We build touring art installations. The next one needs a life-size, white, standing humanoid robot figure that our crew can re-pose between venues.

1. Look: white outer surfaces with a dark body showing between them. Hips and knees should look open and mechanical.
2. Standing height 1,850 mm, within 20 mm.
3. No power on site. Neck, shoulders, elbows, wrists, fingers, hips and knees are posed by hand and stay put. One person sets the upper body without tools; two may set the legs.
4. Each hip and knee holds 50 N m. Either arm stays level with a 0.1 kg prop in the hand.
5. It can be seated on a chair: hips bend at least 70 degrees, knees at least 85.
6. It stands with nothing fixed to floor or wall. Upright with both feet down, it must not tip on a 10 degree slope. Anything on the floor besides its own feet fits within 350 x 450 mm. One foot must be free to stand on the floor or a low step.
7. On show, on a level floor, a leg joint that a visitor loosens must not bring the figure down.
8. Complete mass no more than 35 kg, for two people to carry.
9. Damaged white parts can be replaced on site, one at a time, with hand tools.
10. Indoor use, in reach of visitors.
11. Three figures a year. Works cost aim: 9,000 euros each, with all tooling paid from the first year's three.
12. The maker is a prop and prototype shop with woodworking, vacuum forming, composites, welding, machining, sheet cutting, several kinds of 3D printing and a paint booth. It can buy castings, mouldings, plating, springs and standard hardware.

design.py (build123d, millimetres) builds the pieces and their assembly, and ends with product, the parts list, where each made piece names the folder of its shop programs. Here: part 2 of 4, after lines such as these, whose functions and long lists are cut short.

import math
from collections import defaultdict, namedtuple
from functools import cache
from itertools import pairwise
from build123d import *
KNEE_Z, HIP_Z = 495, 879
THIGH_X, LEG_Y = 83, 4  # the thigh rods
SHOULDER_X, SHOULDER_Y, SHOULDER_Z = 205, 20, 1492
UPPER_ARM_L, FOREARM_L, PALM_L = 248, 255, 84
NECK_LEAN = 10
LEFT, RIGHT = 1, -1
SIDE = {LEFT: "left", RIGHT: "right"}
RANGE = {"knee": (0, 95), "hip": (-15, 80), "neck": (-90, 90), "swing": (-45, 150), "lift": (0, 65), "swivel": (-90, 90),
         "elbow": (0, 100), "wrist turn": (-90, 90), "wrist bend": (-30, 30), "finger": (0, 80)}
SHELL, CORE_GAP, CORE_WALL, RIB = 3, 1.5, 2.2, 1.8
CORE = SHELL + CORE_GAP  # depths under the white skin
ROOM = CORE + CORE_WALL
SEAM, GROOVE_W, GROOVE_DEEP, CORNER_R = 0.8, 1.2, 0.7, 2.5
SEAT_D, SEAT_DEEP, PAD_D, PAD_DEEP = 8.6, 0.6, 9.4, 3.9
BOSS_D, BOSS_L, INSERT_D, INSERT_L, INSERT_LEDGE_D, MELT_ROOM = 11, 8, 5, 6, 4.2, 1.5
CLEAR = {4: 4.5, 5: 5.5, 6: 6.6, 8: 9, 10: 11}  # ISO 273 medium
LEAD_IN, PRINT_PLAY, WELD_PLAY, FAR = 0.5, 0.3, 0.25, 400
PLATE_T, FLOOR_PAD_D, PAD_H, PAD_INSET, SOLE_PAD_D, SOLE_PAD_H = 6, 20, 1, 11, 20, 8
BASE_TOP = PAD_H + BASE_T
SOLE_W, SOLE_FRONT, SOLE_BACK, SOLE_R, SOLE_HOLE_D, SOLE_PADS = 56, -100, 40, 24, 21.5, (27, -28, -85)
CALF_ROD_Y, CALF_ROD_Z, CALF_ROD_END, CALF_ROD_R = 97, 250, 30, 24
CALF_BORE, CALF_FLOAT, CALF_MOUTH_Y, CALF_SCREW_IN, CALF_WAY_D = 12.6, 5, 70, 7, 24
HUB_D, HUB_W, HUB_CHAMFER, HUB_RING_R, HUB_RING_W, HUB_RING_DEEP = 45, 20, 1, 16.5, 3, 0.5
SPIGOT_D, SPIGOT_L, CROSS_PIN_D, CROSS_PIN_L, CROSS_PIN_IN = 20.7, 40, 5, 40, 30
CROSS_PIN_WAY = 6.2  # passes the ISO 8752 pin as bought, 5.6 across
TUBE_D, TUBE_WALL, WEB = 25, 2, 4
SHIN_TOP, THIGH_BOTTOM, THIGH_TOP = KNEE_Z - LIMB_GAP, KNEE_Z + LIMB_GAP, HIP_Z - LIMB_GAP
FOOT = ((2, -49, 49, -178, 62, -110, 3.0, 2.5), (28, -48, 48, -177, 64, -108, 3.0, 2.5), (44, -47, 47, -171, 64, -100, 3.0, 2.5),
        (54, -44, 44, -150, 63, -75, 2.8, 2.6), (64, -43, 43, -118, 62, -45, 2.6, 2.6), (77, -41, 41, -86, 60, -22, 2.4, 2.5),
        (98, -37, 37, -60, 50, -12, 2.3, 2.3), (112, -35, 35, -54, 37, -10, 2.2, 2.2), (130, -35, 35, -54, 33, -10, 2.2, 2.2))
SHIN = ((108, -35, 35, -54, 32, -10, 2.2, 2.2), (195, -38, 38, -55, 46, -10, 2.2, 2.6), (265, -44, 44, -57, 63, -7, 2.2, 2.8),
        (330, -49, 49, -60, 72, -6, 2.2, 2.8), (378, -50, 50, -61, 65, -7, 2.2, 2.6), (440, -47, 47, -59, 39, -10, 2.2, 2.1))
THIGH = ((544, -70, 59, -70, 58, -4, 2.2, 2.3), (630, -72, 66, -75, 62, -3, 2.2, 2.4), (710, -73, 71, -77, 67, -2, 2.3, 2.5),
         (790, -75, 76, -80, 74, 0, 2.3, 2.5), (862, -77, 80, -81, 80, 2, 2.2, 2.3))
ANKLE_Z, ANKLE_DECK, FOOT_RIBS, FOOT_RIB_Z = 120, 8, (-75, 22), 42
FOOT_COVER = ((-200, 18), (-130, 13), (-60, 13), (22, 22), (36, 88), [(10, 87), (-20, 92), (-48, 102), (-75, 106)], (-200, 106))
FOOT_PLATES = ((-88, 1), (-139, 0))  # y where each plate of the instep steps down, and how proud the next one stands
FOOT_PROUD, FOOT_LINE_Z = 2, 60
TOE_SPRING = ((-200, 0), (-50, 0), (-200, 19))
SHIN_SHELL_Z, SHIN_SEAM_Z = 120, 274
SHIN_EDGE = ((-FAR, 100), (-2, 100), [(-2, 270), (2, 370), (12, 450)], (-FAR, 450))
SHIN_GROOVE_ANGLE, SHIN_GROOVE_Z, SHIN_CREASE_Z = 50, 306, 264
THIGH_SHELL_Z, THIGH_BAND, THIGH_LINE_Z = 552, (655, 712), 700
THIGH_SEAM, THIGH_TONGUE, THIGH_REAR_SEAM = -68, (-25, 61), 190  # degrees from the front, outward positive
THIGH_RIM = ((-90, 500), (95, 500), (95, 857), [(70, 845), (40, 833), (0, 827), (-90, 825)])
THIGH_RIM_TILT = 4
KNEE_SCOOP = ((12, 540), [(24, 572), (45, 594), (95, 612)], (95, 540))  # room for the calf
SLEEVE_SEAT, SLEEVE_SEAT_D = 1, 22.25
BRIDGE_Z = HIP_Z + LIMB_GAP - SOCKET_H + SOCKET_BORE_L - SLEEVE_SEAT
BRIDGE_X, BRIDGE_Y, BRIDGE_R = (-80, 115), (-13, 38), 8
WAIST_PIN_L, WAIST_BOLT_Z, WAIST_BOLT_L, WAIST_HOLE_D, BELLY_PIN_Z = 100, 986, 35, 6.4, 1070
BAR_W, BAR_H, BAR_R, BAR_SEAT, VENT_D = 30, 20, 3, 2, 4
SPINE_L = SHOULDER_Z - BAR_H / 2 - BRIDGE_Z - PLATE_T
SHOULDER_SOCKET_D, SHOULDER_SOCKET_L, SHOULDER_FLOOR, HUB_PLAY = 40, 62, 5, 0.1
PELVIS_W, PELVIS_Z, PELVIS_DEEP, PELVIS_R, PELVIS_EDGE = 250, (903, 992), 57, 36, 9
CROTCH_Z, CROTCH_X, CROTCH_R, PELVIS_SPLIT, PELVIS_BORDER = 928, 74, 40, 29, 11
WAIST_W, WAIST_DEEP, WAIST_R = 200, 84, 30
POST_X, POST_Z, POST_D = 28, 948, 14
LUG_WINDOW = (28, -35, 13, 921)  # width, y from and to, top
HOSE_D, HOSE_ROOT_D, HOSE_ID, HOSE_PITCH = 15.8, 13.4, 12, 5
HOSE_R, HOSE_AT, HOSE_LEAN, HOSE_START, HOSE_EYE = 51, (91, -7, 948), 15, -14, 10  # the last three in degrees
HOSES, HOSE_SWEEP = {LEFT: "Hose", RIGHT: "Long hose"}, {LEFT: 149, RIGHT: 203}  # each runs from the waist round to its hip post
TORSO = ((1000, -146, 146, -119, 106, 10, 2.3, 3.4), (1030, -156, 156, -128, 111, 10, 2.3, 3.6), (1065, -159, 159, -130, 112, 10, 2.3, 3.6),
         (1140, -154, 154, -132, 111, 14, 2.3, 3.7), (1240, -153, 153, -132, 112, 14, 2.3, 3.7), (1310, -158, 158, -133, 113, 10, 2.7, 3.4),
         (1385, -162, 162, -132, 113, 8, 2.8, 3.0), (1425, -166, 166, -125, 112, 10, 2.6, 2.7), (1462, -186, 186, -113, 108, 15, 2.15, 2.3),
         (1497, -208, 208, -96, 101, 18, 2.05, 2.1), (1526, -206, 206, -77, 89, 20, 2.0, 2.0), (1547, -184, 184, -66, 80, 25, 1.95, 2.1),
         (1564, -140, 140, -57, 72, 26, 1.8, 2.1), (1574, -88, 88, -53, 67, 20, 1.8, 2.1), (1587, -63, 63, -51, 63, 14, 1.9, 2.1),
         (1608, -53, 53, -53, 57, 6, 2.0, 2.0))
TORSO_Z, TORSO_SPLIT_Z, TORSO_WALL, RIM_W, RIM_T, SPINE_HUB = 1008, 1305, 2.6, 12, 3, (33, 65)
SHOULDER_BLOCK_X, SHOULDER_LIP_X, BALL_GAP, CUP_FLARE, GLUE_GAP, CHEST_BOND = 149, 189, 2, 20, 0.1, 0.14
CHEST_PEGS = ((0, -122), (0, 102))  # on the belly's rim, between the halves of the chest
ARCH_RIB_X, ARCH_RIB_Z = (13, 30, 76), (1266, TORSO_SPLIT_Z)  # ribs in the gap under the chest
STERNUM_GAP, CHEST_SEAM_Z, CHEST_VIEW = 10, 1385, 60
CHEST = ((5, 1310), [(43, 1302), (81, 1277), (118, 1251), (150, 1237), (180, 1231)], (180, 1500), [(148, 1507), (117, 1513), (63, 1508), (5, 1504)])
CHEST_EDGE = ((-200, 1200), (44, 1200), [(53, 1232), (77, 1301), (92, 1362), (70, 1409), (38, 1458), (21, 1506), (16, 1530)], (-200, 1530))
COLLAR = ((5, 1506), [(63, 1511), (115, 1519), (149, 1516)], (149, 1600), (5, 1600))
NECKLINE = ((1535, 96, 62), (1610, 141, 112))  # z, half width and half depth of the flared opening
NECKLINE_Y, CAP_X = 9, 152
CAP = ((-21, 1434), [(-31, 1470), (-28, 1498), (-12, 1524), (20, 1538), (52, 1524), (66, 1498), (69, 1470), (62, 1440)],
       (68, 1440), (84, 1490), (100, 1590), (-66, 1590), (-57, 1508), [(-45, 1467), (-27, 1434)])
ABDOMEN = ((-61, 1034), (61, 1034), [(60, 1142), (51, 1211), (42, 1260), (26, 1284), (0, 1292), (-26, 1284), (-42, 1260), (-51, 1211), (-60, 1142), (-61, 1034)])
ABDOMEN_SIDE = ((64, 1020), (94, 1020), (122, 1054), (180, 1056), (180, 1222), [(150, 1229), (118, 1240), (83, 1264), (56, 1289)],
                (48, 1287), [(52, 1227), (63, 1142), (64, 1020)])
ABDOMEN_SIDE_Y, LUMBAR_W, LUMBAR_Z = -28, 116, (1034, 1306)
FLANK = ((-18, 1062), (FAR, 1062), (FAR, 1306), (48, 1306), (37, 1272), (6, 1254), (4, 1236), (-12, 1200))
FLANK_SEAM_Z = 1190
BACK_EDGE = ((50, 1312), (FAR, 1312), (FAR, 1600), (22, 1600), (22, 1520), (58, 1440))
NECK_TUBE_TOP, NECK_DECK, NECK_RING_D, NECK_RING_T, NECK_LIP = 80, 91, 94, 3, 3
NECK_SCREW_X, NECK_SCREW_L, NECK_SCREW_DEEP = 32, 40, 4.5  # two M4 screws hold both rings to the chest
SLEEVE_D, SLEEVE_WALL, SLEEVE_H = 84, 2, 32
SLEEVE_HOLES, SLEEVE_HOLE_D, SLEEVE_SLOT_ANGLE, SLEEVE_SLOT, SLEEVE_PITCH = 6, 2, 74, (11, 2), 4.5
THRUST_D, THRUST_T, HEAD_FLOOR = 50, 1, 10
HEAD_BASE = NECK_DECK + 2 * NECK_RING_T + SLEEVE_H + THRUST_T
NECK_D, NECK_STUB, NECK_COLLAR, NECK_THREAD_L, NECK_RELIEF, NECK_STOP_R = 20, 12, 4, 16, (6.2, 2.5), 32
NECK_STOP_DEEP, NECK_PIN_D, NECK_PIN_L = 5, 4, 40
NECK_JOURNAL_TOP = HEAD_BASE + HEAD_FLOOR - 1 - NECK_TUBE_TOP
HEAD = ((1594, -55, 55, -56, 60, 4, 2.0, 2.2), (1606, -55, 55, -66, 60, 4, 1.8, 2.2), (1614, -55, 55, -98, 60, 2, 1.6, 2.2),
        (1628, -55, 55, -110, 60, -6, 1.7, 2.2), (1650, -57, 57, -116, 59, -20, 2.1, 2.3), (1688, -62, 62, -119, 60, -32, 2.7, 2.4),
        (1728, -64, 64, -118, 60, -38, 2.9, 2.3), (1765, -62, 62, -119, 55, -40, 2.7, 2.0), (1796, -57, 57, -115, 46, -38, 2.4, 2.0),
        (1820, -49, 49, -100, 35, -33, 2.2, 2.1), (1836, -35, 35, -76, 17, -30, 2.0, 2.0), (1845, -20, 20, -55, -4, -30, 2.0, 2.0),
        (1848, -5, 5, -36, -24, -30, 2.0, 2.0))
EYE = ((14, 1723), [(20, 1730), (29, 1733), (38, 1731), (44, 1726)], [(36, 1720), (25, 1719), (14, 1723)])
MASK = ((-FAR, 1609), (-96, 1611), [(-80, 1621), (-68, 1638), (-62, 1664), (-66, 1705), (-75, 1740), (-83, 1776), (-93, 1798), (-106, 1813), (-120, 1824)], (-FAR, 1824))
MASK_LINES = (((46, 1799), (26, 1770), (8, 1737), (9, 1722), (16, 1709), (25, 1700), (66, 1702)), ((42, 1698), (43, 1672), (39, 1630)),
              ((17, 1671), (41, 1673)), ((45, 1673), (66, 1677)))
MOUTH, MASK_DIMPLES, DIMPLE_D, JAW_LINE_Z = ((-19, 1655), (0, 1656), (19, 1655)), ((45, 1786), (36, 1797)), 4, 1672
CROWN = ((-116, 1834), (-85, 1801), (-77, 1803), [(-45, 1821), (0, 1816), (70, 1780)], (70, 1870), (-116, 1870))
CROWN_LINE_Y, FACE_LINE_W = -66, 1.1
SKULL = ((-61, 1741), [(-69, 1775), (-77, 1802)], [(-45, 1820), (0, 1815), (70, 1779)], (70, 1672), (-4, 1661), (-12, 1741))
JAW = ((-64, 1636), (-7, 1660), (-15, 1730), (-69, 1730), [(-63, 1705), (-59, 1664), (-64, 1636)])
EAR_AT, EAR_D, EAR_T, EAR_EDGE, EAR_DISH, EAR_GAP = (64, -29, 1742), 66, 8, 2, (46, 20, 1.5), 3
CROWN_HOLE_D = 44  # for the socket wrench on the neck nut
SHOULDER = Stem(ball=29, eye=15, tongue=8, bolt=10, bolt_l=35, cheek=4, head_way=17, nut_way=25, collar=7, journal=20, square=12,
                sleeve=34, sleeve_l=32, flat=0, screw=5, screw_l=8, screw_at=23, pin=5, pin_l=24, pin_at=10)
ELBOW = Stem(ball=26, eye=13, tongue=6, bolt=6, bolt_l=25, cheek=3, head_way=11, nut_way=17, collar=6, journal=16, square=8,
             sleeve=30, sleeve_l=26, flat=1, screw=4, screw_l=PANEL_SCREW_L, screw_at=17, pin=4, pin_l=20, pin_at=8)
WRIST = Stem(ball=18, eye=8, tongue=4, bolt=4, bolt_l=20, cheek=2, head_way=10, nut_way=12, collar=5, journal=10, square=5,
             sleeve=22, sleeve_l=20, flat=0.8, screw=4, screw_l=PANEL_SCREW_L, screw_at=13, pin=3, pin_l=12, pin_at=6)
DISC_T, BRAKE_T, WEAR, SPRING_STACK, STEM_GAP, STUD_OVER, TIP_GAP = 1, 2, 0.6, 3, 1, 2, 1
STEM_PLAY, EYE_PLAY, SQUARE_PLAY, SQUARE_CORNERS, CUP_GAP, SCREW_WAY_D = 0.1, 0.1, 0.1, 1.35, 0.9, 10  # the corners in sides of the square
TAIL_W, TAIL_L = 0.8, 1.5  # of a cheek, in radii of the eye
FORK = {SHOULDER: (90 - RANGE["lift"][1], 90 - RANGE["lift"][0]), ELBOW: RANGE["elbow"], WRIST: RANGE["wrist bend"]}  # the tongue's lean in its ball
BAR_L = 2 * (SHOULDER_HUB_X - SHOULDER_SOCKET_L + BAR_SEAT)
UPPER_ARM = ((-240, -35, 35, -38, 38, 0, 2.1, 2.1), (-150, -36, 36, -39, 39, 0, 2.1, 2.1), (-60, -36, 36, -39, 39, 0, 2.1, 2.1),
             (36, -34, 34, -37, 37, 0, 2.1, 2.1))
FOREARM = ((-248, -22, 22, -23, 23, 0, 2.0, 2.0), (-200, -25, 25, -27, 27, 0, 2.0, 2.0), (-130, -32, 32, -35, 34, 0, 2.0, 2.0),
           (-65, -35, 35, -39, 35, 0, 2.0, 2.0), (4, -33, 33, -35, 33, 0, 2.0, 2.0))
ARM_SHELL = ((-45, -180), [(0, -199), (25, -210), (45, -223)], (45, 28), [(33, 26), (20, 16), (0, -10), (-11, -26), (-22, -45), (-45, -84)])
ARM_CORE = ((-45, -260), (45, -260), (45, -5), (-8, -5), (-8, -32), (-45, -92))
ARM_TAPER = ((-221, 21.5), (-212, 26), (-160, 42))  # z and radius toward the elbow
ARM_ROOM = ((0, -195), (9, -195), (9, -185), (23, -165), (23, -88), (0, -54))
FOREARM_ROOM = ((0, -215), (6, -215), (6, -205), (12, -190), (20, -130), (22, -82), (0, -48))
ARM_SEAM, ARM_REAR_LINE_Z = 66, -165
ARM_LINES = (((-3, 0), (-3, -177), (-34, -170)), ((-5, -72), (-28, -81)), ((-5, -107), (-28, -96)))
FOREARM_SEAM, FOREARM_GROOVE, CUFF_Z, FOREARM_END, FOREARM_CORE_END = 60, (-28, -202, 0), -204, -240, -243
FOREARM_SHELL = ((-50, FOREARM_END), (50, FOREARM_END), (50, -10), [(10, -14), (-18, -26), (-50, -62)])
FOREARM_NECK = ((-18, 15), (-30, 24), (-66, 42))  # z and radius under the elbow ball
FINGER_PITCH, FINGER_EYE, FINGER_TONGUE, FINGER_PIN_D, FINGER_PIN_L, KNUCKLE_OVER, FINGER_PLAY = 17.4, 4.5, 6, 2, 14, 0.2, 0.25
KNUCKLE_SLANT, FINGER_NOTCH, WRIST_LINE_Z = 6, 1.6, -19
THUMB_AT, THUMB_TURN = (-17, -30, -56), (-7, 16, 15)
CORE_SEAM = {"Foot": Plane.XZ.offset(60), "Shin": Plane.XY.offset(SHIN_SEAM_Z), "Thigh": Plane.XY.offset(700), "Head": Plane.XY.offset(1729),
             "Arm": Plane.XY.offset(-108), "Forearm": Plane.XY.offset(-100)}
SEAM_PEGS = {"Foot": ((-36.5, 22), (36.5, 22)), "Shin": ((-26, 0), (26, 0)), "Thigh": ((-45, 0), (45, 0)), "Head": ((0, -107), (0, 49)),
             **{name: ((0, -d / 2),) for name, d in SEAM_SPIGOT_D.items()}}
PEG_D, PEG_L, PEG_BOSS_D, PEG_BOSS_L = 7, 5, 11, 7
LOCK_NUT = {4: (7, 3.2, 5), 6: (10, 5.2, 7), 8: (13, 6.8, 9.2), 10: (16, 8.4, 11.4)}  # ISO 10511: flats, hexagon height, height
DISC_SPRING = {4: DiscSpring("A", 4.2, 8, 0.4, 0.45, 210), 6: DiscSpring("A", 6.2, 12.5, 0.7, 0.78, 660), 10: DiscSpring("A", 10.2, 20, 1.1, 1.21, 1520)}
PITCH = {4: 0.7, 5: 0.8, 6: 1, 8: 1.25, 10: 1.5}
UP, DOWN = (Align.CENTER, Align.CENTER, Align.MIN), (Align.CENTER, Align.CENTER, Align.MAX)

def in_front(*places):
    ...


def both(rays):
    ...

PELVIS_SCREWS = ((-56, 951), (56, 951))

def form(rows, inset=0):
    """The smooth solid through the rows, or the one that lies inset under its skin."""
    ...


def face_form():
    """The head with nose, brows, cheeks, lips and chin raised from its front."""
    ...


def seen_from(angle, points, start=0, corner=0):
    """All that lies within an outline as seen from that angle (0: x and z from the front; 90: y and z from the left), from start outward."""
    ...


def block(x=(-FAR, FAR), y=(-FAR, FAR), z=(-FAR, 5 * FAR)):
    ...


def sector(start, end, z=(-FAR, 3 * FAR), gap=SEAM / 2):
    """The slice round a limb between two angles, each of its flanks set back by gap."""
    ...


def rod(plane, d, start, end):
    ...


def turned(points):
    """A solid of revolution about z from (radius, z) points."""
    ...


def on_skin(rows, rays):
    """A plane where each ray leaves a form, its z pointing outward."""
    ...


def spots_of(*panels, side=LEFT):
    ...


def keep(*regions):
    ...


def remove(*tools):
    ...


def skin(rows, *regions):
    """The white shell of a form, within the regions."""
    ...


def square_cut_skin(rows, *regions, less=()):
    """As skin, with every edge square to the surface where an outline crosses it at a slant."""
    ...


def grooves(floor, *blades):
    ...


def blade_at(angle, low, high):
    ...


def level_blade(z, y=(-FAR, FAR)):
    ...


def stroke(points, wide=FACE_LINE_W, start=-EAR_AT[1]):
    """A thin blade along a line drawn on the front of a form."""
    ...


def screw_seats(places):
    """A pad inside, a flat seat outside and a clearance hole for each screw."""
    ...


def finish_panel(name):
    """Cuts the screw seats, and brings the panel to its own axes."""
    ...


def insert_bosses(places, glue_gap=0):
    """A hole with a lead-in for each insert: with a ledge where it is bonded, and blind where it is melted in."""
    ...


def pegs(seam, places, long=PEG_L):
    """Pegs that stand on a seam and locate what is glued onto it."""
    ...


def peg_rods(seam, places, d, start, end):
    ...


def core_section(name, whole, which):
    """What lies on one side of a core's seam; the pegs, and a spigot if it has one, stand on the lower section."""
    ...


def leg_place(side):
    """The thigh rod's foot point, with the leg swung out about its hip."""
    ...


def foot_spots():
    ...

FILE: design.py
@cache
def foot_core():
    with BuildPart() as core:
        add(form(FOOT, CORE))
        keep(block(z=(BASE_TOP, ANKLE_Z)))
        remove(seen_from(90, TOE_SPRING, -FAR))
        ribs = [block(y=(y - CORE_WALL / 2, y + CORE_WALL / 2), z=(0, FOOT_RIB_Z)) for y in FOOT_RIBS]
        seam_y, peg_z = CORE_SEAM["Foot"].origin.Y, SEAM_PEGS["Foot"][0][1]
        shelf = block(y=(seam_y - PEG_BOSS_L, seam_y + PEG_BOSS_L), z=(peg_z - WEB, peg_z + WEB))  # ties the peg bosses to the walls
        remove(form(FOOT, ROOM).cut(block(z=(ANKLE_Z - ANKLE_DECK, FAR)), shelf, *ribs))
        with BuildSketch(Plane.XY.offset(BASE_TOP)):  # the ribs straddle the sole plate
            with Locations((0, (SOLE_FRONT + SOLE_BACK) / 2)):
                RectangleRounded(SOLE_W + 2 * PRINT_PLAY, SOLE_BACK - SOLE_FRONT + 2 * PRINT_PLAY, SOLE_R)
        extrude(amount=PLATE_T, mode=Mode.SUBTRACT)
        Cylinder((TUBE_D + PRINT_PLAY) / 2, FAR, mode=Mode.SUBTRACT)
        insert_bosses(foot_spots(), GLUE_GAP)
    return core.part


def make_foot_heel_core():
    return core_section("Foot", foot_core(), Keep.BOTTOM)


def make_foot_toe_core():
    return core_section("Foot", foot_core(), Keep.TOP)


@cache
def make_foot_cover_left():
    """Half of a foot's cover: it comes off sideways, under the glued calf."""
    with BuildPart() as cover:
        add(form(FOOT, -FOOT_PROUD))
        keep(seen_from(90, FOOT_COVER, GROOVE_W / 2))
        for y, proud in FOOT_PLATES:
            remove(block(y=(-FAR, y)) - form(FOOT, -proud))
        remove(form(FOOT, SHELL))
        grooves(form(FOOT, GROOVE_DEEP - FOOT_PROUD), level_blade(FOOT_LINE_Z, (FOOT_PLATES[0][0] + GROOVE_W, FAR)))
        finish_panel("Foot cover")
    return cover.part


def limb_core(rows, low, high, pins, *bosses):
    """A hollow limb on its tube: wall, top web, a sleeve between two ribs, and a guide from wall to wall for each cross pin and its punch."""
    sleeve_d = TUBE_D + PRINT_PLAY + 2 * CORE_WALL
    across = [Plane((0, 0, z), z_dir=(0, -1, 0)) for z in pins]
    add(form(rows, CORE))
    keep(block(z=(low, high)))
    room = form(rows, ROOM) - block(z=(high - WEB, high + FAR))
    for kept in (rod(Plane.XY, sleeve_d, 0, high), block(y=(-CORE_WALL / 2, CORE_WALL / 2)),
                 *(rod(way, BOSS_D, -FAR, FAR) for way in across), *bosses):
        room = Compound(room.solids()) - kept
    remove(room)
    remove(rod(Plane.XY, TUBE_D + PRINT_PLAY, 0, high))
    for way in across:
        remove(rod(way, CROSS_PIN_WAY, -FAR, FAR))


SHIN_PANELS = ("Shin upper shell", "Shin lower shell")
CALF = Plane((0, 0, CALF_ROD_Z), x_dir=(-1, 0, 0), z_dir=(0, 1, 0))


@cache
def shin_core(standing=False):
    bosses = [rod(CALF, CALF_WAY_D + 2 * CORE_WALL, 0, FAR), rod(CALF, SCREW_WAY_D + 2 * CORE_WALL, -FAR, 0)] if standing else []
    with BuildPart() as core:
        limb_core(SHIN, ANKLE_Z, SHIN_TOP, [SHIN_TOP - CROSS_PIN_IN], *bosses)
        if standing:
            remove(rod(CALF, CALF_WAY_D, 0, FAR), rod(CALF, SCREW_WAY_D, -FAR, 0))
        insert_bosses(spots_of(*SHIN_PANELS), GLUE_GAP)
    return core.part


def make_standing_shin_core():
    """The lower section of the right shin, with ways for the calf socket and its bolt."""
    return core_section("Shin", shin_core(standing=True), Keep.BOTTOM)


def make_shin_lower_core():
    return core_section("Shin", shin_core(), Keep.BOTTOM)


def make_shin_upper_core():
    return core_section("Shin", shin_core(), Keep.TOP)


def make_shin_upper_shell():
    with BuildPart() as shell:
        skin(SHIN, block(z=(SHIN_SEAM_Z + SEAM / 2, SHIN_TOP)), seen_from(90, SHIN_EDGE, -FAR))
        grooves(form(SHIN, GROOVE_DEEP), *(blade_at(side * SHIN_GROOVE_ANGLE, SHIN_GROOVE_Z, SHIN_TOP + 1) for side in SIDE))
        finish_panel("Shin upper shell")
    return shell.part


def make_shin_lower_shell():
    with BuildPart() as shell:
        skin(SHIN, block(z=(SHIN_SHELL_Z, SHIN_SEAM_Z - SEAM / 2)), seen_from(90, SHIN_EDGE, -FAR))
        grooves(form(SHIN, GROOVE_DEEP), blade_at(0, SHIN_SHELL_Z - 1, SHIN_CREASE_Z))
        finish_panel("Shin lower shell")
    return shell.part


THIGH_PANELS = ("Thigh band", "Thigh front shell", "Thigh rear shell", "Thigh inner shell", "Thigh outer shell")


@cache
def thigh_core():
    with BuildPart() as core:
        limb_core(THIGH, THIGH_BOTTOM, THIGH_TOP, [THIGH_BOTTOM + CROSS_PIN_IN, THIGH_TOP - CROSS_PIN_IN])
        remove(seen_from(90, KNEE_SCOOP, -FAR))
        insert_bosses(spots_of(*THIGH_PANELS), GLUE_GAP)
    return core.part


@cache
def make_thigh_lower_core_left():
    return core_section("Thigh", thigh_core(), Keep.BOTTOM)


@cache
def make_thigh_upper_core_left():
    return core_section("Thigh", thigh_core(), Keep.TOP)


@cache
def make_thigh_band_left():
    """A closed band round the middle of the thigh, with the tongue that runs down to the knee."""
    with BuildPart() as band:
        skin(THIGH, block(z=(THIGH_SHELL_Z, THIGH_BAND[1])))
        remove(sector(THIGH_TONGUE[1], THIGH_TONGUE[0] + 360, (0, THIGH_BAND[0]), gap=-SEAM / 2))
        grooves(form(THIGH, GROOVE_DEEP), level_blade(THIGH_LINE_Z))
        finish_panel("Thigh band")
    return band.part


def upper_thigh_skin(start):
    under_rim = seen_from(0, THIGH_RIM, -FAR).rotate(Axis((0, 0, THIGH_TOP), (-1, 0, 0)), THIGH_RIM_TILT)
    square_cut_skin(THIGH, sector(start, start + 180, (THIGH_BAND[0], HIP_Z)), under_rim)
    keep(block(z=(THIGH_BAND[1] + SEAM, HIP_Z)))


@cache
def make_thigh_front_shell_left():
    with BuildPart() as shell:
        upper_thigh_skin(THIGH_SEAM)
        finish_panel("Thigh front shell")
    return shell.part


@cache
def make_thigh_rear_shell_left():
    with BuildPart() as shell:
        upper_thigh_skin(THIGH_SEAM + 180)
        finish_panel("Thigh rear shell")
    return shell.part


def lower_thigh_skin(start, end):
    square_cut_skin(THIGH, sector(start, end, (THIGH_SHELL_Z, THIGH_BAND[1])), less=[seen_from(90, KNEE_SCOOP, -FAR)])
    keep(block(z=(KNEE_Z, THIGH_BAND[0] - SEAM)))


@cache
def make_thigh_inner_shell_left():
    with BuildPart() as shell:
        lower_thigh_skin(THIGH_REAR_SEAM - 360, THIGH_TONGUE[0])
        finish_panel("Thigh inner shell")
    return shell.part


@cache
def make_thigh_outer_shell_left():
    with BuildPart() as shell:
        lower_thigh_skin(THIGH_TONGUE[1], THIGH_REAR_SEAM)
        finish_panel("Thigh outer shell")
    return shell.part


# ---------------------------------------------------------------- frame
NECK = Plane(Pos(0, SHOULDER_Y, SHOULDER_Z) * Rot(NECK_LEAN, 0, 0))


def hip_sleeve_place(side):
    """Where the sleeve of a hip's upper rod meets the underside of the bridge."""
    return leg_place(side) * Pos(HUB_W, 0, BRIDGE_Z + SLEEVE_SEAT)


def make_hip_bridge():
    with BuildPart() as bridge:
        with BuildSketch():
            with Locations((sum(BRIDGE_X) / 2, sum(BRIDGE_Y) / 2)):
                RectangleRounded(BRIDGE_X[1] - BRIDGE_X[0], BRIDGE_Y[1] - BRIDGE_Y[0], BRIDGE_R)
            with Locations((0, SHOULDER_Y)):
                Circle(TUBE_D / 2 - TUBE_WALL, mode=Mode.SUBTRACT)
        extrude(amount=PLATE_T)
        with Locations(*(Pos(0, 0, -BRIDGE_Z) * hip_sleeve_place(side) for side in SIDE)):  # seats that set each sleeve to its leg's stance
            Cylinder(SLEEVE_SEAT_D / 2, PLATE_T, align=DOWN, mode=Mode.SUBTRACT)
    return bridge.part


def make_waist_pin():
    with BuildPart() as pin:
        Cylinder(SPIGOT_D / 2, WAIST_PIN_L, align=UP)
        chamfer(pin.edges().filter_by(GeomType.CIRCLE), 2 * LEAD_IN)
        with Locations((0, 0, WAIST_BOLT_Z - BRIDGE_Z)):
            Cylinder(WAIST_HOLE_D / 2, 2 * TUBE_D, rotation=(90, 0, 0), mode=Mode.SUBTRACT)
    return pin.part


def make_spine():
    with BuildPart() as spine:
        Cylinder(TUBE_D / 2, SPINE_L, align=UP)
        Hole(TUBE_D / 2 - TUBE_WALL)
        with Locations((0, 0, WAIST_BOLT_Z - BRIDGE_Z - PLATE_T)):
            Cylinder(WAIST_HOLE_D / 2, 2 * TUBE_D, rotation=(90, 0, 0), mode=Mode.SUBTRACT)
        with Locations((0, 0, BELLY_PIN_Z - BRIDGE_Z - PLATE_T)):
            Cylinder(CROSS_PIN_D / 2, 2 * TUBE_D, rotation=(0, 90, 0), mode=Mode.SUBTRACT)
    return spine.part


def make_shoulder_bar():
    with BuildPart() as bar:
        with BuildSketch(Plane.YZ):
            RectangleRounded(BAR_W, BAR_H, BAR_R)
            RectangleRounded(BAR_W - 2 * TUBE_WALL, BAR_H - 2 * TUBE_WALL, BAR_R - TUBE_WALL, mode=Mode.SUBTRACT)
        extrude(amount=BAR_L / 2, both=True)
        Cylinder(VENT_D / 2, 2 * BAR_H, mode=Mode.SUBTRACT)
    return bar.part


def make_shoulder_socket():
    """A cup for the shoulder's cartridge, its mouth at z = 0. The pocket in its floor centres and clocks it on the bar."""
    wall = Plane((0, 0, SHOULDER.screw_at), z_dir=(0, 1, 0))
    with BuildPart() as socket:
        Cylinder(SHOULDER_SOCKET_D / 2, SHOULDER_SOCKET_L, align=UP)
        Cylinder((SHOULDER.sleeve + HUB_PLAY) / 2, SHOULDER.sleeve_l, align=UP, mode=Mode.SUBTRACT)
        chamfer(socket.edges().group_by(Axis.Z)[0], LEAD_IN)
        Cylinder(brake_room(SHOULDER) / 2, SHOULDER_SOCKET_L - SHOULDER_FLOOR, align=UP, mode=Mode.SUBTRACT)
        with BuildSketch(Plane.XY.offset(SHOULDER_SOCKET_L)):
            RectangleRounded(BAR_H + WELD_PLAY, BAR_W + WELD_PLAY, BAR_R)
        extrude(amount=-BAR_SEAT, mode=Mode.SUBTRACT)
        remove(rod(wall, CLEAR[SHOULDER.screw], 0, FAR), rod(wall, SCREW_WAY_D, screw_seat(SHOULDER), FAR))
    return socket.part


def make_neck_tube():
    with BuildPart() as tube:
        Cylinder(TUBE_D / 2, NECK_TUBE_TOP, align=UP)
        Hole(TUBE_D / 2 - TUBE_WALL)
        split(bisect_by=Plane(Rot(-NECK_LEAN, 0, 0)).offset(BAR_H / 2))
    return tube.part


def make_neck_spigot():
    with BuildPart() as spigot:
        Cylinder(SPIGOT_D / 2, NECK_STUB, align=DOWN)
        Cylinder(TUBE_D / 2, NECK_COLLAR, align=UP)
        Cylinder(NECK_D / 2, NECK_JOURNAL_TOP, align=UP)
        rims = spigot.edges().filter_by(GeomType.CIRCLE).sort_by(Axis.Z)
        chamfer([rims[0], rims[-1]], 2 * LEAD_IN)
        with Locations((0, 0, NECK_JOURNAL_TOP)):
            Cylinder(NECK_RELIEF[0] / 2, NECK_RELIEF[1], align=UP)
        with Locations((0, 0, NECK_JOURNAL_TOP + NECK_THREAD_L)):
            Cylinder(8 / 2, NECK_THREAD_L - NECK_RELIEF[1], align=DOWN)
        chamfer(spigot.edges().sort_by(Axis.Z)[-1], 2 * LEAD_IN)
    return spigot.part


# ---------------------------------------------------------------- pelvis, about the plane of the leg rods; drawn in front and mirrored behind
def pelvis_outline(inset):
    half, (low, high) = PELVIS_W / 2, PELVIS_Z
    with BuildSketch(Plane.XZ, mode=Mode.PRIVATE) as front:
        Polygon((-half, high), (-half, low), (-CROTCH_X, low), (0, CROTCH_Z), (CROTCH_X, low), (half, low), (half, high), align=None)
        fillet(front.vertices().filter_by(lambda v: abs(v.X) < half - 1), CROTCH_R)
        fillet(front.vertices().filter_by(lambda v: abs(v.X) > half - 1), PELVIS_R)
        if inset:
            offset(amount=-inset)
    return front.sketch


def pelvis_form(inset):
    with BuildPart() as pelvis:
        extrude(pelvis_outline(inset), amount=PELVIS_DEEP - inset, dir=(0, -1, 0))
        fillet(pelvis.edges().group_by(Axis.Y)[0], PELVIS_EDGE - inset)
    return pelvis.part


def pelvis_spots(way):
    return [Plane((x, way * PELVIS_DEEP, z), z_dir=(0, way, 0)) for x, z in PELVIS_SCREWS]


def lug_windows():
    wide, front, back, top = LUG_WINDOW
    centres = [side * THIGH_X + HUB_W for side in SIDE]
    remove(*(block((x - wide / 2, x + wide / 2), (front, back), (HIP_Z, top)) for x in centres))


def pelvis_panel(way):
    with BuildPart() as panel:
        add(pelvis_form(0))
        remove(pelvis_form(SHELL), block(y=(-PELVIS_SPLIT, FAR)))
        crotch = block(x=(-WEB / 2, WEB / 2), z=(0, POST_Z))  # the line round the face begins and ends here
        border = pelvis_outline(PELVIS_BORDER) - pelvis_outline(PELVIS_BORDER + GROOVE_W) - crotch
        extrude(Pos(0, -PELVIS_DEEP, 0) * border, amount=GROOVE_DEEP, dir=(0, 1, 0), mode=Mode.SUBTRACT)
        with BuildSketch(Plane.XY.offset(TORSO_Z)):
            RectangleRounded(WAIST_W + 2 * SEAM, WAIST_DEEP + 2 * SEAM, WAIST_R + SEAM)
        extrude(amount=-WAIST_R, mode=Mode.SUBTRACT)
        if way > 0:
            mirror(about=Plane.XZ, mode=Mode.REPLACE)
        lug_windows()
        screw_seats(pelvis_spots(way))
    return panel.part


def make_pelvis_front_panel():
    return pelvis_panel(-1)


def make_pelvis_rear_panel():
    return pelvis_panel(1)


def hose_place(side):
    """The centre of a hose's arc, which leans forward; its upper end lies on the x axis, and it runs on about z."""
    upright = Plane((0, 0, 0), x_dir=(0, 0, 1), z_dir=(0, side, 0)).location
    return Pos(side * HOSE_AT[0], *HOSE_AT[1:]) * Rot(HOSE_LEAN, 0, 0) * upright * Rot(0, 0, HOSE_START)


def hose_slot(side):
    """The bed of a hose's upper end, open toward the parting face."""
    top = (hose_place(side) * Rot(0, 0, -HOSE_START) * Pos(HOSE_R, 0, 0)).position
    bend = HOSE_R / math.cos(math.radians(HOSE_LEAN))  # as seen from the front
    with BuildSketch(Plane((bend, 0, 0), x_dir=(0, 0, 1), z_dir=(0, 1, 0)), mode=Mode.PRIVATE) as slot:
        SlotCenterToCenter(-2 * top.Y, HOSE_D + 2 * GLUE_GAP)
    centre = Plane((top.X, 0, top.Z - bend), x_dir=(0, 0, 1), z_dir=(0, side, 0)).location
    return centre * Rot(0, 0, HOSE_START) * Solid.revolve(slot.sketch.face(), 90, Axis.Z)


def hose_eye(side):
    """An eye on a strut, which holds the lower end of a hose under the rear core."""
    def bent(shape):
        return end * Solid.revolve(Plane.XZ * shape.face(), HOSE_EYE, Axis.Z)

    end = hose_place(side) * Rot(0, 0, HOSE_SWEEP[side] - HOSE_EYE)
    bore, outside = (Face(Wire.make_circle(HOSE_D / 2 + GLUE_GAP + wall, Plane((HOSE_R, 0, 0)))) for wall in (0, CORE_WALL))
    strut = bent(Face.make_rect(1.2 * HOSE_D, HOSE_D, Plane((HOSE_R - 0.6 * HOSE_D, 0, 0)))) & block(y=(0, FAR))
    add([bent(outside), *(strut - pelvis_form(ROOM - 1).mirror(Plane.XZ)).solids()])
    remove(bent(bore))


def pelvis_core(way):
    posts = [Plane((side * POST_X, 0, POST_Z), z_dir=(0, way, 0)) for side in SIDE]
    with BuildPart() as core:
        with BuildSketch(Plane.XY.offset(TORSO_Z)):
            RectangleRounded(WAIST_W, WAIST_DEEP, WAIST_R)
        extrude(amount=PELVIS_Z[1] - TORSO_Z - 2 * CORE)
        keep(block(y=(-FAR, 0)))
        add(pelvis_form(CORE))
        remove(pelvis_form(ROOM))
        with BuildSketch(Plane.XY.offset(TORSO_Z - WEB)):
            RectangleRounded(WAIST_W - 2 * WAIST_R, WAIST_DEEP - 2 * CORE_WALL, WEB)
        extrude(amount=-WAIST_R, mode=Mode.SUBTRACT)
        if way > 0:
            mirror(about=Plane.XZ, mode=Mode.REPLACE)
            with BuildSketch(Plane.XY.offset(TORSO_Z)):  # the spine stands in a slot of the rear half
                SlotCenterToCenter(2 * SHOULDER_Y, TUBE_D + PRINT_PLAY, rotation=90)
            extrude(amount=-WEB, mode=Mode.SUBTRACT)
        add([rod(post, POST_D, 0, PELVIS_DEEP - ROOM + 1) for post in posts])
        reach = sorted((0, way * (PELVIS_DEEP - ROOM + 1)))
        add([block((x - RIB, x + RIB), reach, (POST_Z, BRIDGE_Z + 2 * PLATE_T)) for x in (-POST_X, POST_X)])
        edges = (BRIDGE_Y[0] - LEG_Y - PRINT_PLAY / 2, BRIDGE_Y[1] - LEG_Y + PRINT_PLAY / 2)
        remove(block((-2 * POST_X, 2 * POST_X), edges, (BRIDGE_Z - PRINT_PLAY, BRIDGE_Z + PLATE_T)))  # the ribs grip the bridge
        for post in posts:
            if way > 0:
                remove(rod(post, INSERT_D, 0, BOSS_L))
            else:
                remove(rod(post, CLEAR[4], 0, FAR), rod(post, PAD_D, WEB, FAR))
        lug_windows()
        for side in SIDE:
            if way > 0:
                hose_eye(side)
            else:
                remove(hose_slot(side))
        insert_bosses(pelvis_spots(way))
    return core.part


def make_pelvis_front_core():
    return pelvis_core(-1)


def make_pelvis_rear_core():
    return pelvis_core(1)


# ---------------------------------------------------------------- trunk, in the figure's own coordinates
TORSO_SEAM = Plane.XY.offset(TORSO_SPLIT_Z)
MIDDLE_PANELS = ("Abdomen panel", "Lumbar panel")
TRUNK_PANELS = ("Abdomen side panel", "Flank lower panel", "Flank upper panel", "Chest lower panel", "Chest upper panel", "Back lower panel", "Back upper panel",
                "Collar panel", "Shoulder cap")


def trunk_spots():
    return spots_of(*MIDDLE_PANELS, *TRUNK_PANELS) + spots_of(*TRUNK_PANELS, side=RIGHT)


def belly_spots():
    return [spot for spot in trunk_spots() if spot.origin.Z < TORSO_SPLIT_Z]


def chest_spots(side):
    neck = Plane(NECK.location * Pos(side * NECK_SCREW_X, 0, NECK_DECK + PAD_DEEP))  # for the long screw through the neck rings
    return [spot for spot in trunk_spots() if spot.origin.Z > TORSO_SPLIT_Z and side * spot.origin.X > 0] + [neck]


def shoulder_place(side):
    """A shoulder stem with the arm hanging: its z points into the trunk, its y backward."""
    return Pos(side * SHOULDER_X, SHOULDER_Y, SHOULDER_Z) * Rot(0, -side * 90, 0)


def make_belly_core():
    spine = Plane((0, SHOULDER_Y, TORSO_Z))
    with BuildPart() as core:
        add(form(TORSO, CORE))
        keep(block(z=(TORSO_Z, TORSO_SPLIT_Z)))
        add([form(TORSO, SHELL + PRINT_PLAY) & block((side * x - RIB, side * x + RIB), (-FAR, 0), ARCH_RIB_Z) for x in ARCH_RIB_X for side in SIDE])
        remove(form(TORSO, CORE + TORSO_WALL) & block(z=(TORSO_Z + RIM_T, TORSO_SPLIT_Z + 1)))
        add(rod(spine, SPINE_HUB[0], 0, SPINE_HUB[1]))
        remove(rod(spine, TUBE_D + PRINT_PLAY, 0, FAR))
        with Locations((0, SHOULDER_Y, BELLY_PIN_Z - CROSS_PIN_D / 2)):  # the spine's cross pin stops and clocks the hub
            Box(CROSS_PIN_L, CROSS_PIN_D + 2 * PRINT_PLAY, TUBE_D, align=UP, mode=Mode.SUBTRACT)
        add(peg_rods(TORSO_SEAM, CHEST_PEGS, PEG_BOSS_D, -PEG_BOSS_L, 0))
        pegs(TORSO_SEAM, CHEST_PEGS, RIM_T - LEAD_IN)
        insert_bosses(belly_spots())
    return core.part

@cache
def make_chest_core_left():
    """Half of the chest, with a glue flange below and a solid shoulder that slides over the frame's socket."""
    shoulder = Plane(shoulder_place(LEFT))
    with BuildPart() as core:
        add(form(TORSO, CORE))
        keep(block(x=(CHEST_BOND / 2, SHOULDER_LIP_X), z=(TORSO_SPLIT_Z, 5 * FAR)))
        remove(rod(NECK, FAR, NECK_DECK, FAR))
        remove(NECK.offset(NECK_DECK + CHEST_BOND).location * Rot(0, 45, 0) * block(x=(-1, 1), z=(-1, 1)))  # a chamfer along the seam takes the glue
        room = form(TORSO, CORE + TORSO_WALL) & block(x=(-WEB, FAR), z=(TORSO_SPLIT_Z + RIM_T, 5 * FAR))
        remove(room.cut(rod(NECK, FAR / 2, NECK_DECK - WEB, FAR), block(x=(SHOULDER_BLOCK_X, FAR))))
        remove(form(TORSO, CORE + RIM_W) & block(x=(-WEB, FAR), z=(TORSO_SPLIT_Z - 1, TORSO_SPLIT_Z + 2 * RIM_T)))
        floor, deep = SHOULDER.ball + BALL_GAP, SHOULDER.ball + STEM_GAP
        remove(rod(NECK, NECK_D + PRINT_PLAY, 0, FAR), Solid.make_cone(floor + deep * math.tan(math.radians(CUP_FLARE)), floor, deep, shoulder))
        remove(rod(shoulder, SHOULDER_SOCKET_D + PRINT_PLAY, 0, SHOULDER_X / 2))
        remove(shoulder * screw_way(SHOULDER), *peg_rods(TORSO_SEAM, CHEST_PEGS, PEG_D + 2 * GLUE_GAP, 0, PEG_L + LEAD_IN))
        insert_bosses(chest_spots(LEFT))
    return core.part


def make_abdomen_panel():
    with BuildPart() as panel:
        skin(TORSO, seen_from(0, ABDOMEN, corner=CORNER_R))
        finish_panel("Abdomen panel")
    return panel.part


def make_lumbar_panel():
    with BuildPart() as panel:
        skin(TORSO, block((-LUMBAR_W / 2, LUMBAR_W / 2), (0, FAR), LUMBAR_Z))
        finish_panel("Lumbar panel")
    return panel.part


@cache
def make_abdomen_side_panel_left():
    with BuildPart() as panel:
        square_cut_skin(TORSO, seen_from(0, ABDOMEN_SIDE, -ABDOMEN_SIDE_Y, CORNER_R))
        finish_panel("Abdomen side panel")
    return panel.part


def tier(which, seam):
    return block(z=(TORSO_Z, seam - SEAM / 4) if which == "lower" else (seam + SEAM / 4, 5 * FAR))


def flank_panel(which):
    with BuildPart() as panel:
        square_cut_skin(TORSO, seen_from(90, FLANK, LUMBAR_W / 2 + WEB, CORNER_R))
        keep(tier(which, FLANK_SEAM_Z))
        finish_panel(f"Flank {which} panel")
    return panel.part


@cache
def make_flank_lower_panel_left():
    return flank_panel("lower")


@cache
def make_flank_upper_panel_left():
    return flank_panel("upper")


def chest_panel(which):
    with BuildPart() as panel:
        square_cut_skin(TORSO, seen_from(CHEST_VIEW, CHEST_EDGE), seen_from(0, CHEST, -FAR, CORNER_R))
        keep(tier(which, CHEST_SEAM_Z))
        finish_panel(f"Chest {which} panel")
    return panel.part


@cache
def make_chest_lower_panel_left():
    return chest_panel("lower")


@cache
def make_chest_upper_panel_left():
    return chest_panel("upper")


def neckline():
    return Solid.make_loft([Wire([Edge.make_ellipse(wide, deep, Plane((0, NECKLINE_Y, z), x_dir=(-1, 0, 0), z_dir=(0, 0, 1)))]) for z, wide, deep in NECKLINE])


@cache
def make_collar_panel_left():
    with BuildPart() as panel:
        square_cut_skin(TORSO, seen_from(0, COLLAR, -SHOULDER_Y, CORNER_R), less=[neckline()])
        finish_panel("Collar panel")
    return panel.part


def back_panel(which):
    with BuildPart() as panel:
        square_cut_skin(TORSO, block(x=(STERNUM_GAP / 2, CAP_X - SHELL)), seen_from(90, BACK_EDGE, STERNUM_GAP / 4), less=[neckline()])
        keep(tier(which, CHEST_SEAM_Z))
        finish_panel(f"Back {which} panel")
    return panel.part


@cache
def make_back_lower_panel_left():
    return back_panel("lower")


@cache
def make_back_upper_panel_left():
    return back_panel("upper")


@cache
def make_shoulder_cap_left():
    with BuildPart() as cap:
        square_cut_skin(TORSO, seen_from(90, CAP, CAP_X))
        finish_panel("Shoulder cap")
    return cap.part


# ---------------------------------------------------------------- neck
def sleeve_rows():
    return [SLEEVE_H / 2 + SLEEVE_PITCH * (k - (SLEEVE_HOLES - 1) / 2) for k in range(SLEEVE_HOLES)]


def make_neck_sleeve():
    with BuildPart() as sleeve:
        Cylinder(SLEEVE_D / 2, SLEEVE_H, align=UP)
        Hole(SLEEVE_D / 2 - SLEEVE_WALL)
        with BuildSketch(Plane.XZ):
            with Locations(*((0, z) for z in sleeve_rows())):
                Circle(SLEEVE_HOLE_D / 2)
        extrude(amount=SLEEVE_D, mode=Mode.SUBTRACT)
        with BuildSketch(*(Plane(Rot(0, 0, side * SLEEVE_SLOT_ANGLE) * Plane.XZ.location) for side in SIDE)):
            with Locations(*((0, z) for z in sleeve_rows())):
                SlotOverall(*SLEEVE_SLOT)
        extrude(amount=SLEEVE_D, mode=Mode.SUBTRACT)
    return sleeve.part


def make_neck_ring():
    """A flange with a spigot that centres the sleeve; the stop pin of the head stands in both rings."""
    with BuildPart() as flange:
        Cylinder(NECK_RING_D / 2, NECK_RING_T, align=UP)
        Cylinder(SLEEVE_D / 2 - SLEEVE_WALL - PRINT_PLAY / 2, NECK_RING_T + NECK_LIP, align=UP)
        chamfer(flange.edges().sort_by(Axis.Z)[-1], LEAD_IN)
        Hole((NECK_D + PRINT_PLAY) / 2)
        with Locations((0, NECK_STOP_R)):
            Hole(NECK_PIN_D / 2 + GLUE_GAP)
        with Locations((-NECK_SCREW_X, 0), (NECK_SCREW_X, 0)):
            Hole(CLEAR[4] / 2)
    return flange.part


def make_neck_top_ring():
    """The same ring, turned over on the sleeve, with two pads into which the heads of the long screws sink."""
    places = [Plane((side * NECK_SCREW_X, 0, 0)) for side in SIDE]
    with BuildPart() as flange:
        add(make_neck_ring())
        add([rod(place, BOSS_D, NECK_RING_T, 2 * NECK_SCREW_DEEP) for place in places])
        remove(*(rod(place, CLEAR[4], 0, FAR) for place in places), *(rod(place, SEAT_D, 0, NECK_SCREW_DEEP) for place in places))
    return flange.part


def make_thrust_washer():
    return plain_ring(NECK_D + 2 * PRINT_PLAY, THRUST_D, THRUST_T)


# ---------------------------------------------------------------- head, looking straight ahead in the figure's own coordinates
def ear_place(side):
    return Plane((side * EAR_AT[0], *EAR_AT[1:]), z_dir=(side, 0, 0))


def head_spots():
    handed = ("Skull panel", "Jaw panel")
    return spots_of("Face mask", "Crown panel", *handed) + spots_of(*handed, side=RIGHT) + [ear_place(side).offset(PAD_DEEP) for side in SIDE]


@cache
def head_core():
    with BuildPart() as core:
        add(form(HEAD, CORE))
        add([rod(ear_place(side), EAR_D + EAR_GAP, -EAR_D / 3, 0) for side in SIDE])
        keep(rod(NECK, FAR, HEAD_BASE, FAR))
        remove(form(HEAD, ROOM) & rod(NECK, FAR, HEAD_BASE + HEAD_FLOOR, FAR))
        remove(rod(NECK, NECK_D + PRINT_PLAY, 0, FAR / 2), rod(NECK, CROWN_HOLE_D, FAR / 2, FAR))
        with BuildSketch(NECK.offset(HEAD_BASE)):
            SlotArc(Edge.make_circle(NECK_STOP_R, start_angle=90 - RANGE["neck"][1], end_angle=90 - RANGE["neck"][0]), NECK_PIN_D + 2 * PRINT_PLAY)
        extrude(amount=NECK_STOP_DEEP, mode=Mode.SUBTRACT)
        insert_bosses(head_spots(), GLUE_GAP)
    return core.part


def make_head_lower_core():
    return core_section("Head", head_core(), Keep.BOTTOM)


def make_head_upper_core():
    return core_section("Head", head_core(), Keep.TOP)


def make_face_mask():
    eye = seen_from(0, EYE, corner=CORNER_R)
    lines = [stroke([(side * x, z) for x, z in line]) for line in MASK_LINES for side in SIDE]
    with BuildPart() as mask:
        add(face_form())
        keep(seen_from(90, MASK, -FAR))
        remove(form(HEAD, SHELL))
        remove(eye, eye.mirror(Plane.YZ))
        grooves(Pos(0, GROOVE_DEEP, 0) * face_form(), *lines, stroke(MOUTH))
        remove(*(rod(spot, DIMPLE_D, -GROOVE_DEEP, SHELL) for spot in on_skin(HEAD, both(in_front(*MASK_DIMPLES)))))
        finish_panel("Face mask")
    return mask.part


def make_crown_panel():
    with BuildPart() as panel:
        skin(HEAD, seen_from(90, CROWN, -FAR))
        grooves(form(HEAD, GROOVE_DEEP), block(y=(CROWN_LINE_Y, CROWN_LINE_Y + GROOVE_W)))
        finish_panel("Crown panel")
    return panel.part


def head_side_panel(name, points, *blades):
    with BuildPart() as panel:
        skin(HEAD, seen_from(90, points, SEAM, CORNER_R))
        remove(rod(ear_place(LEFT), EAR_D + 2 * EAR_GAP, -EAR_D / 2, EAR_T))
        grooves(form(HEAD, GROOVE_DEEP), *blades)
        finish_panel(name)
    return panel.part


@cache
def make_skull_panel_left():
    return head_side_panel("Skull panel", SKULL)


@cache
def make_jaw_panel_left():
    return head_side_panel("Jaw panel", JAW, level_blade(JAW_LINE_Z))


def make_ear_disc():
    with BuildPart() as ear:
        Cylinder(EAR_D / 2, EAR_T, align=UP)
        fillet(ear.edges().sort_by(Axis.Z)[-1], EAR_EDGE)
        with BuildSketch(Plane.XY.offset(EAR_T)):
            Circle(EAR_DISH[0] / 2)
            Circle(EAR_DISH[1] / 2, mode=Mode.SUBTRACT)
        extrude(amount=-EAR_DISH[2], mode=Mode.SUBTRACT)
        with Locations((0, 0, EAR_T)):
            CounterBoreHole(CLEAR[4] / 2, SEAT_D / 2, EAR_T - WEB)
    return ear.part


# ---------------------------------------------------------------- arm pivots: the hinge is the y axis, the stem rises along z into its parent
def stem_seat(size):
    """The height of the collar's face that bears on the first fibre ring."""
    return size.ball + STEM_GAP + size.collar


def sleeve_mouth(size):
    return stem_seat(size) + BRAKE_T


def washer_seat(size):
    """The height of the keyed washer, on the second fibre ring."""
    return sleeve_mouth(size) + size.sleeve_l + BRAKE_T


def stem_top(size):
    return round(washer_seat(size) + size.cheek + SPRING_STACK * DISC_SPRING[size.bolt].high + LOCK_NUT[size.bolt][2] + STUD_OVER)


def stud_thread_end(size):
    return washer_seat(size) + size.cheek - WEAR + 1.5 * PITCH[size.bolt]


def brake_room(size):
    return 2 * size.eye + STEM_GAP


def screw_seat(size):
    """How far from the stem's axis the head of the sleeve's screw bears."""
    return size.journal / 2 + TIP_GAP + size.screw_l


def screw_axis(size):
    return Plane((0, 0, sleeve_mouth(size) + size.screw_at), z_dir=(0, 1, 0))


def stem(size):
    shoulder = washer_seat(size) - WEAR
    with BuildPart() as piece:
        with BuildSketch(Plane.XZ):
            with BuildLine():
                RadiusArc((0, -size.eye), (size.eye, 0), -size.eye)
                journal, stud, top = (size.journal - STEM_PLAY) / 2, size.bolt / 2, stem_top(size)
                Polyline((size.eye, 0), (size.eye, stem_seat(size)), (journal, stem_seat(size)), (journal, shoulder - LEAD_IN), (journal - LEAD_IN, shoulder),
                         (stud, shoulder), (stud, top - LEAD_IN), (stud - LEAD_IN, top), (0, top), (0, -size.eye))
            make_face()
        revolve(axis=Axis.Z)
        with BuildSketch(Plane.XY.offset(shoulder)):
            Rectangle(size.square, size.square)
            Circle(SQUARE_CORNERS * size.square / 2, mode=Mode.INTERSECT)
        extrude(amount=size.cheek)
        for flat in ((size.tongue / 2, FAR), (-FAR, -size.tongue / 2)):
            remove(block(y=flat, z=(-FAR, size.ball + STEM_GAP)))
        Cylinder((size.bolt + EYE_PLAY) / 2, FAR, rotation=(90, 0, 0), mode=Mode.SUBTRACT)
        remove(rod(Plane((0, 0, sleeve_mouth(size) + size.pin_at), z_dir=(0, 1, 0)), size.pin, -FAR, FAR))
    return piece.part


def make_shoulder_stem():
    return stem(SHOULDER)


def make_elbow_stem():
    return stem(ELBOW)


def make_wrist_stem():
    return stem(WRIST)


def drift_way(turn):
    """The side of a sleeve that faces away from its slot."""
    return Vector(0, 1, 0).rotate(Axis.Z, sum(turn) / 2)


def stem_sleeve(size, turn):
    """The bearing of a stem: a slot that ends its turn, a hole to drift the pin out, and the flat and thread that fix it in its parent."""
    wide = size.pin + STEM_GAP
    slot = Solid.extrude(fan(size.pin, size.sleeve, size.journal / 2 - 1, *turn), (0, 0, wide))
    with BuildPart() as sleeve:
        Cylinder(size.sleeve / 2, size.sleeve_l, align=UP)
        Hole(size.journal / 2)
        chamfer(sleeve.edges().filter_by(GeomType.CIRCLE), LEAD_IN)
        remove(Pos(0, 0, size.pin_at - wide / 2) * Rot(0, 0, 180) * slot)
        remove(rod(Plane((0, 0, size.pin_at), z_dir=drift_way(turn)), size.pin, 0, FAR), rod(Plane((0, 0, size.screw_at), z_dir=(0, 1, 0)), size.screw, 0, FAR))
        if size.flat:
            remove(block(y=(size.sleeve / 2 - size.flat, FAR)))
    return sleeve.part


@cache
def make_shoulder_hub_left():
    return stem_sleeve(SHOULDER, RANGE["swing"])


def make_elbow_sleeve():
    return stem_sleeve(ELBOW, RANGE["swivel"])


def make_wrist_sleeve():
    return stem_sleeve(WRIST, RANGE["wrist turn"])


def friction_ring(size):
    return plain_ring(size.journal + 2 * STEM_PLAY, 2 * size.eye, BRAKE_T)


def make_shoulder_friction_ring():
    return friction_ring(SHOULDER)


def make_elbow_friction_ring():
    return friction_ring(ELBOW)


def make_wrist_friction_ring():
    return friction_ring(WRIST)


def keyed_washer(size):
    """It turns with the stem's square, so that the nut feels no torque."""
    with BuildPart() as washer:
        with BuildSketch():
            Circle(size.eye)
            Rectangle(size.square + SQUARE_PLAY, size.square + SQUARE_PLAY, mode=Mode.SUBTRACT)
        extrude(amount=size.cheek)
    return washer.part


def make_shoulder_keyed_washer():
    return keyed_washer(SHOULDER)


def make_elbow_keyed_washer():
    return keyed_washer(ELBOW)


def make_wrist_keyed_washer():
    return keyed_washer(WRIST)


def cheek_outline(size, play=0):
    """A disc with a tail along x, which keys it in the ball."""
    with BuildSketch(mode=Mode.PRIVATE) as shape:
        Circle(size.eye - DISC_T + play)
        RectangleRounded(TAIL_L * size.eye + play, TAIL_W * size.eye + 2 * play, 1, align=(Align.MIN, Align.CENTER))
        fillet(shape.vertices().filter_by(lambda v: 0 < v.X < size.eye), 1)
    return shape.face()


def cheek_plate(size):
    with BuildPart() as plate:
        extrude(cheek_outline(size), amount=size.cheek)
        Hole((size.bolt + EYE_PLAY) / 2)
    return plate.part


def make_shoulder_cheek():
    return cheek_plate(SHOULDER)


def make_elbow_cheek():
    return cheek_plate(ELBOW)


def make_wrist_cheek():
    return cheek_plate(WRIST)


def friction_disc(size):
    """Its bore is that of the eye: a pin through both centres it while it is bonded on."""
    return plain_ring(size.bolt + 2 * EYE_PLAY, 2 * size.eye - 2 * DISC_T, DISC_T)


def make_shoulder_friction_disc():
    return friction_disc(SHOULDER)


def make_elbow_friction_disc():
    return friction_disc(ELBOW)


def make_wrist_friction_disc():
    return friction_disc(WRIST)


def fan(wide, reach, hub, start, end):
    """What an arm of that width sweeps as it turns from start to end, counted from the y axis: its two flanks are the stops."""
    with BuildSketch(mode=Mode.PRIVATE) as swept:
        corners = [Vector(wide / 2, 0).rotate(Axis.Z, start), Vector(wide / 2, 2 * reach).rotate(Axis.Z, start),
                   *(Vector(0, 3 * reach).rotate(Axis.Z, start + (end - start) * k / 4) for k in (1, 2, 3)),
                   Vector(-wide / 2, 2 * reach).rotate(Axis.Z, end), Vector(-wide / 2, 0).rotate(Axis.Z, end)]
        for k in range(len(corners) - 1):
            Polygon((0, 0), corners[k], corners[k + 1], align=None)
        Circle(hub)
        Circle(reach, mode=Mode.INTERSECT)
    return swept.face()


def screw_way(size):
    return rod(screw_axis(size), SCREW_WAY_D, screw_seat(size), FAR)


def stem_socket(size, at):
    """In the parent: a cup over the ball, the seat of the sleeve with its flat, room for the nut, and the way for the screw."""
    flat, mouth = size.sleeve / 2 - size.flat, sleeve_mouth(size)
    key = seen_from(90, ((flat, FAR), (flat, mouth), (size.sleeve, mouth - size.sleeve), (size.sleeve, FAR)), -FAR)  # with a ramp that leads the sleeve in
    for tool in (Solid.make_sphere(size.ball + CUP_GAP), rod(Plane.XY, size.sleeve + PRINT_PLAY, 0, mouth + size.sleeve_l) - key,
                 rod(Plane.XY, brake_room(size), 0, stem_top(size) + STEM_GAP), rod(screw_axis(size), CLEAR[size.screw], 0, FAR), screw_way(size)):
        remove(at * tool)


def tongue_slot(eye, wide, rim, reach, start, end):
    """A slot across the y axis, in which a tongue that rises along z can lean from start to end toward -x. It flares where it opens, at the radius rim."""
    swept = Solid.extrude(Plane.XZ.offset(-wide) * fan(2 * eye, reach, eye + PRINT_PLAY, start, end), (0, -2 * wide, 0))
    flank = [(0, wide / 2), (rim - 2 * LEAD_IN, wide / 2), (rim + LEAD_IN, wide / 2 + 1.5 * LEAD_IN), (2 * reach, wide / 2 + 1.5 * LEAD_IN)]
    return swept & Plane.XZ * turned([*flank, *((r, -y) for r, y in reversed(flank))])


def cheek_place(size, way, side=LEFT):
    """The inner face of a cheek on the +y (1) or -y (-1) side of a fork; its tail points out through the middle of the slot."""
    return Rot(0, -side * sum(FORK[size]) / 2, 0) * Plane((0, way * (size.tongue / 2 + DISC_T), 0), x_dir=(0, 0, 1), z_dir=(0, way, 0)).location


def ball_fork(size, at):
    """In the ball: the slot for tongue and discs, a pocket for each cheek, and the ways for the bolt's head and nut."""
    wide = size.tongue + 2 * DISC_T + PRINT_PLAY
    remove(at * tongue_slot(size.eye, wide, math.sqrt(size.ball ** 2 - wide ** 2 / 4), 1.3 * size.ball, *FORK[size]))
    for way, float_room, bore in ((-1, 0, size.head_way), (1, PRINT_PLAY, size.nut_way)):
        pocket = Solid.extrude(cheek_outline(size, GLUE_GAP), (0, 0, size.cheek + float_room))
        remove(*(at * cheek_place(size, way) * tool for tool in (pocket, rod(Plane.XY, bore, 0, FAR))))


# ---------------------------------------------------------------- arms, hanging from the origin along -z
ARM_PANELS = ("Arm front shell", "Arm rear shell")
FOREARM_PANELS = ("Forearm outer shell", "Forearm inner shell")
ELBOW_HINGE = Rot(0, 0, 90)


@cache
def arm_core():
    with BuildPart() as core:
        add(form(UPPER_ARM, CORE))
        keep(seen_from(0, ARM_CORE, -FAR), turned(((0, ARM_TAPER[0][0]), *((r, z) for z, r in ARM_TAPER), (ARM_TAPER[-1][1], 0), (0, 0))))
        Sphere(SHOULDER.ball)
        remove(turned(ARM_ROOM))
        ball_fork(SHOULDER, Pos())
        stem_socket(ELBOW, Pos(0, 0, -UPPER_ARM_L) * ELBOW_HINGE)
        insert_bosses(spots_of(*ARM_PANELS), GLUE_GAP)
    return core.part


@cache
def make_arm_lower_core_left():
    return core_section("Arm", arm_core(), Keep.BOTTOM)


@cache
def make_arm_upper_core_left():
    return core_section("Arm", arm_core(), Keep.TOP)


@cache
def make_arm_front_shell_left():
    with BuildPart() as shell:
        square_cut_skin(UPPER_ARM, sector(ARM_SEAM - 180, ARM_SEAM), seen_from(0, ARM_SHELL, -FAR))
        grooves(form(UPPER_ARM, GROOVE_DEEP), *(stroke(line, GROOVE_W, 0) for line in ARM_LINES))
        finish_panel("Arm front shell")
    return shell.part


@cache
def make_arm_rear_shell_left():
    with BuildPart() as shell:
        square_cut_skin(UPPER_ARM, sector(ARM_SEAM, ARM_SEAM + 180), seen_from(0, ARM_SHELL, -FAR))
        grooves(form(UPPER_ARM, GROOVE_DEEP), level_blade(ARM_REAR_LINE_Z))
        finish_panel("Arm rear shell")
    return shell.part


@cache
def forearm_core():
    with BuildPart() as core:
        add(form(FOREARM, CORE))
        keep(turned(((0, FOREARM_NECK[0][0]), *((r, z) for z, r in FOREARM_NECK), (FOREARM_NECK[-1][1], FOREARM_CORE_END), (0, FOREARM_CORE_END))))
        Sphere(ELBOW.ball)
        remove(turned(FOREARM_ROOM))
        ball_fork(ELBOW, ELBOW_HINGE)
        stem_socket(WRIST, Pos(0, 0, -FOREARM_L))
        insert_bosses(spots_of(*FOREARM_PANELS), GLUE_GAP)
    return core.part


@cache
def make_forearm_lower_core_left():
    return core_section("Forearm", forearm_core(), Keep.BOTTOM)


@cache
def make_forearm_upper_core_left():
    return core_section("Forearm", forearm_core(), Keep.TOP)


def forearm_shell(name, start, *blades):
    with BuildPart() as shell:
        square_cut_skin(FOREARM, sector(start, start + 180), seen_from(90, FOREARM_SHELL, -FAR))
        grooves(form(FOREARM, GROOVE_DEEP), level_blade(CUFF_Z), *blades)
        finish_panel(name)
    return shell.part


@cache
def make_forearm_outer_shell_left():
    return forearm_shell("Forearm outer shell", FOREARM_SEAM)


@cache
def make_forearm_inner_shell_left():
    return forearm_shell("Forearm inner shell", FOREARM_SEAM - 180, blade_at(*FOREARM_GROOVE))


# ---------------------------------------------------------------- hands: each bone hangs from its pin on the y axis and curls toward -x
def knuckle_line():
    return Pos(0, 0, -PALM_L) * Rot(KNUCKLE_SLANT, 0, 0)


def digit_places():
    """The first pin of the thumb and of each finger of the left hand."""
    return [Pos(THUMB_AT) * Rot(*THUMB_TURN)] + [knuckle_line() * Pos(0, (k - 1.5) * FINGER_PITCH, 0) for k in range(4)]


def knuckle(radius, flare=0):
    """Seen along the pin: a round end about it, and all that lies behind."""
    r = radius + KNUCKLE_OVER
    with BuildSketch(Plane.XZ.offset(-FAR / 4), mode=Mode.PRIVATE) as profile:
        with BuildLine():
            ThreePointArc((-r, 0), (0, -r), (r, 0))
            Polyline((r, 0), (r + flare, FAR / 2), (-r - flare, FAR / 2), (-r, 1.2 * r), (-r, 0))
        make_face()
    return Solid.extrude(profile.sketch.face(), (0, -FAR / 2, 0))
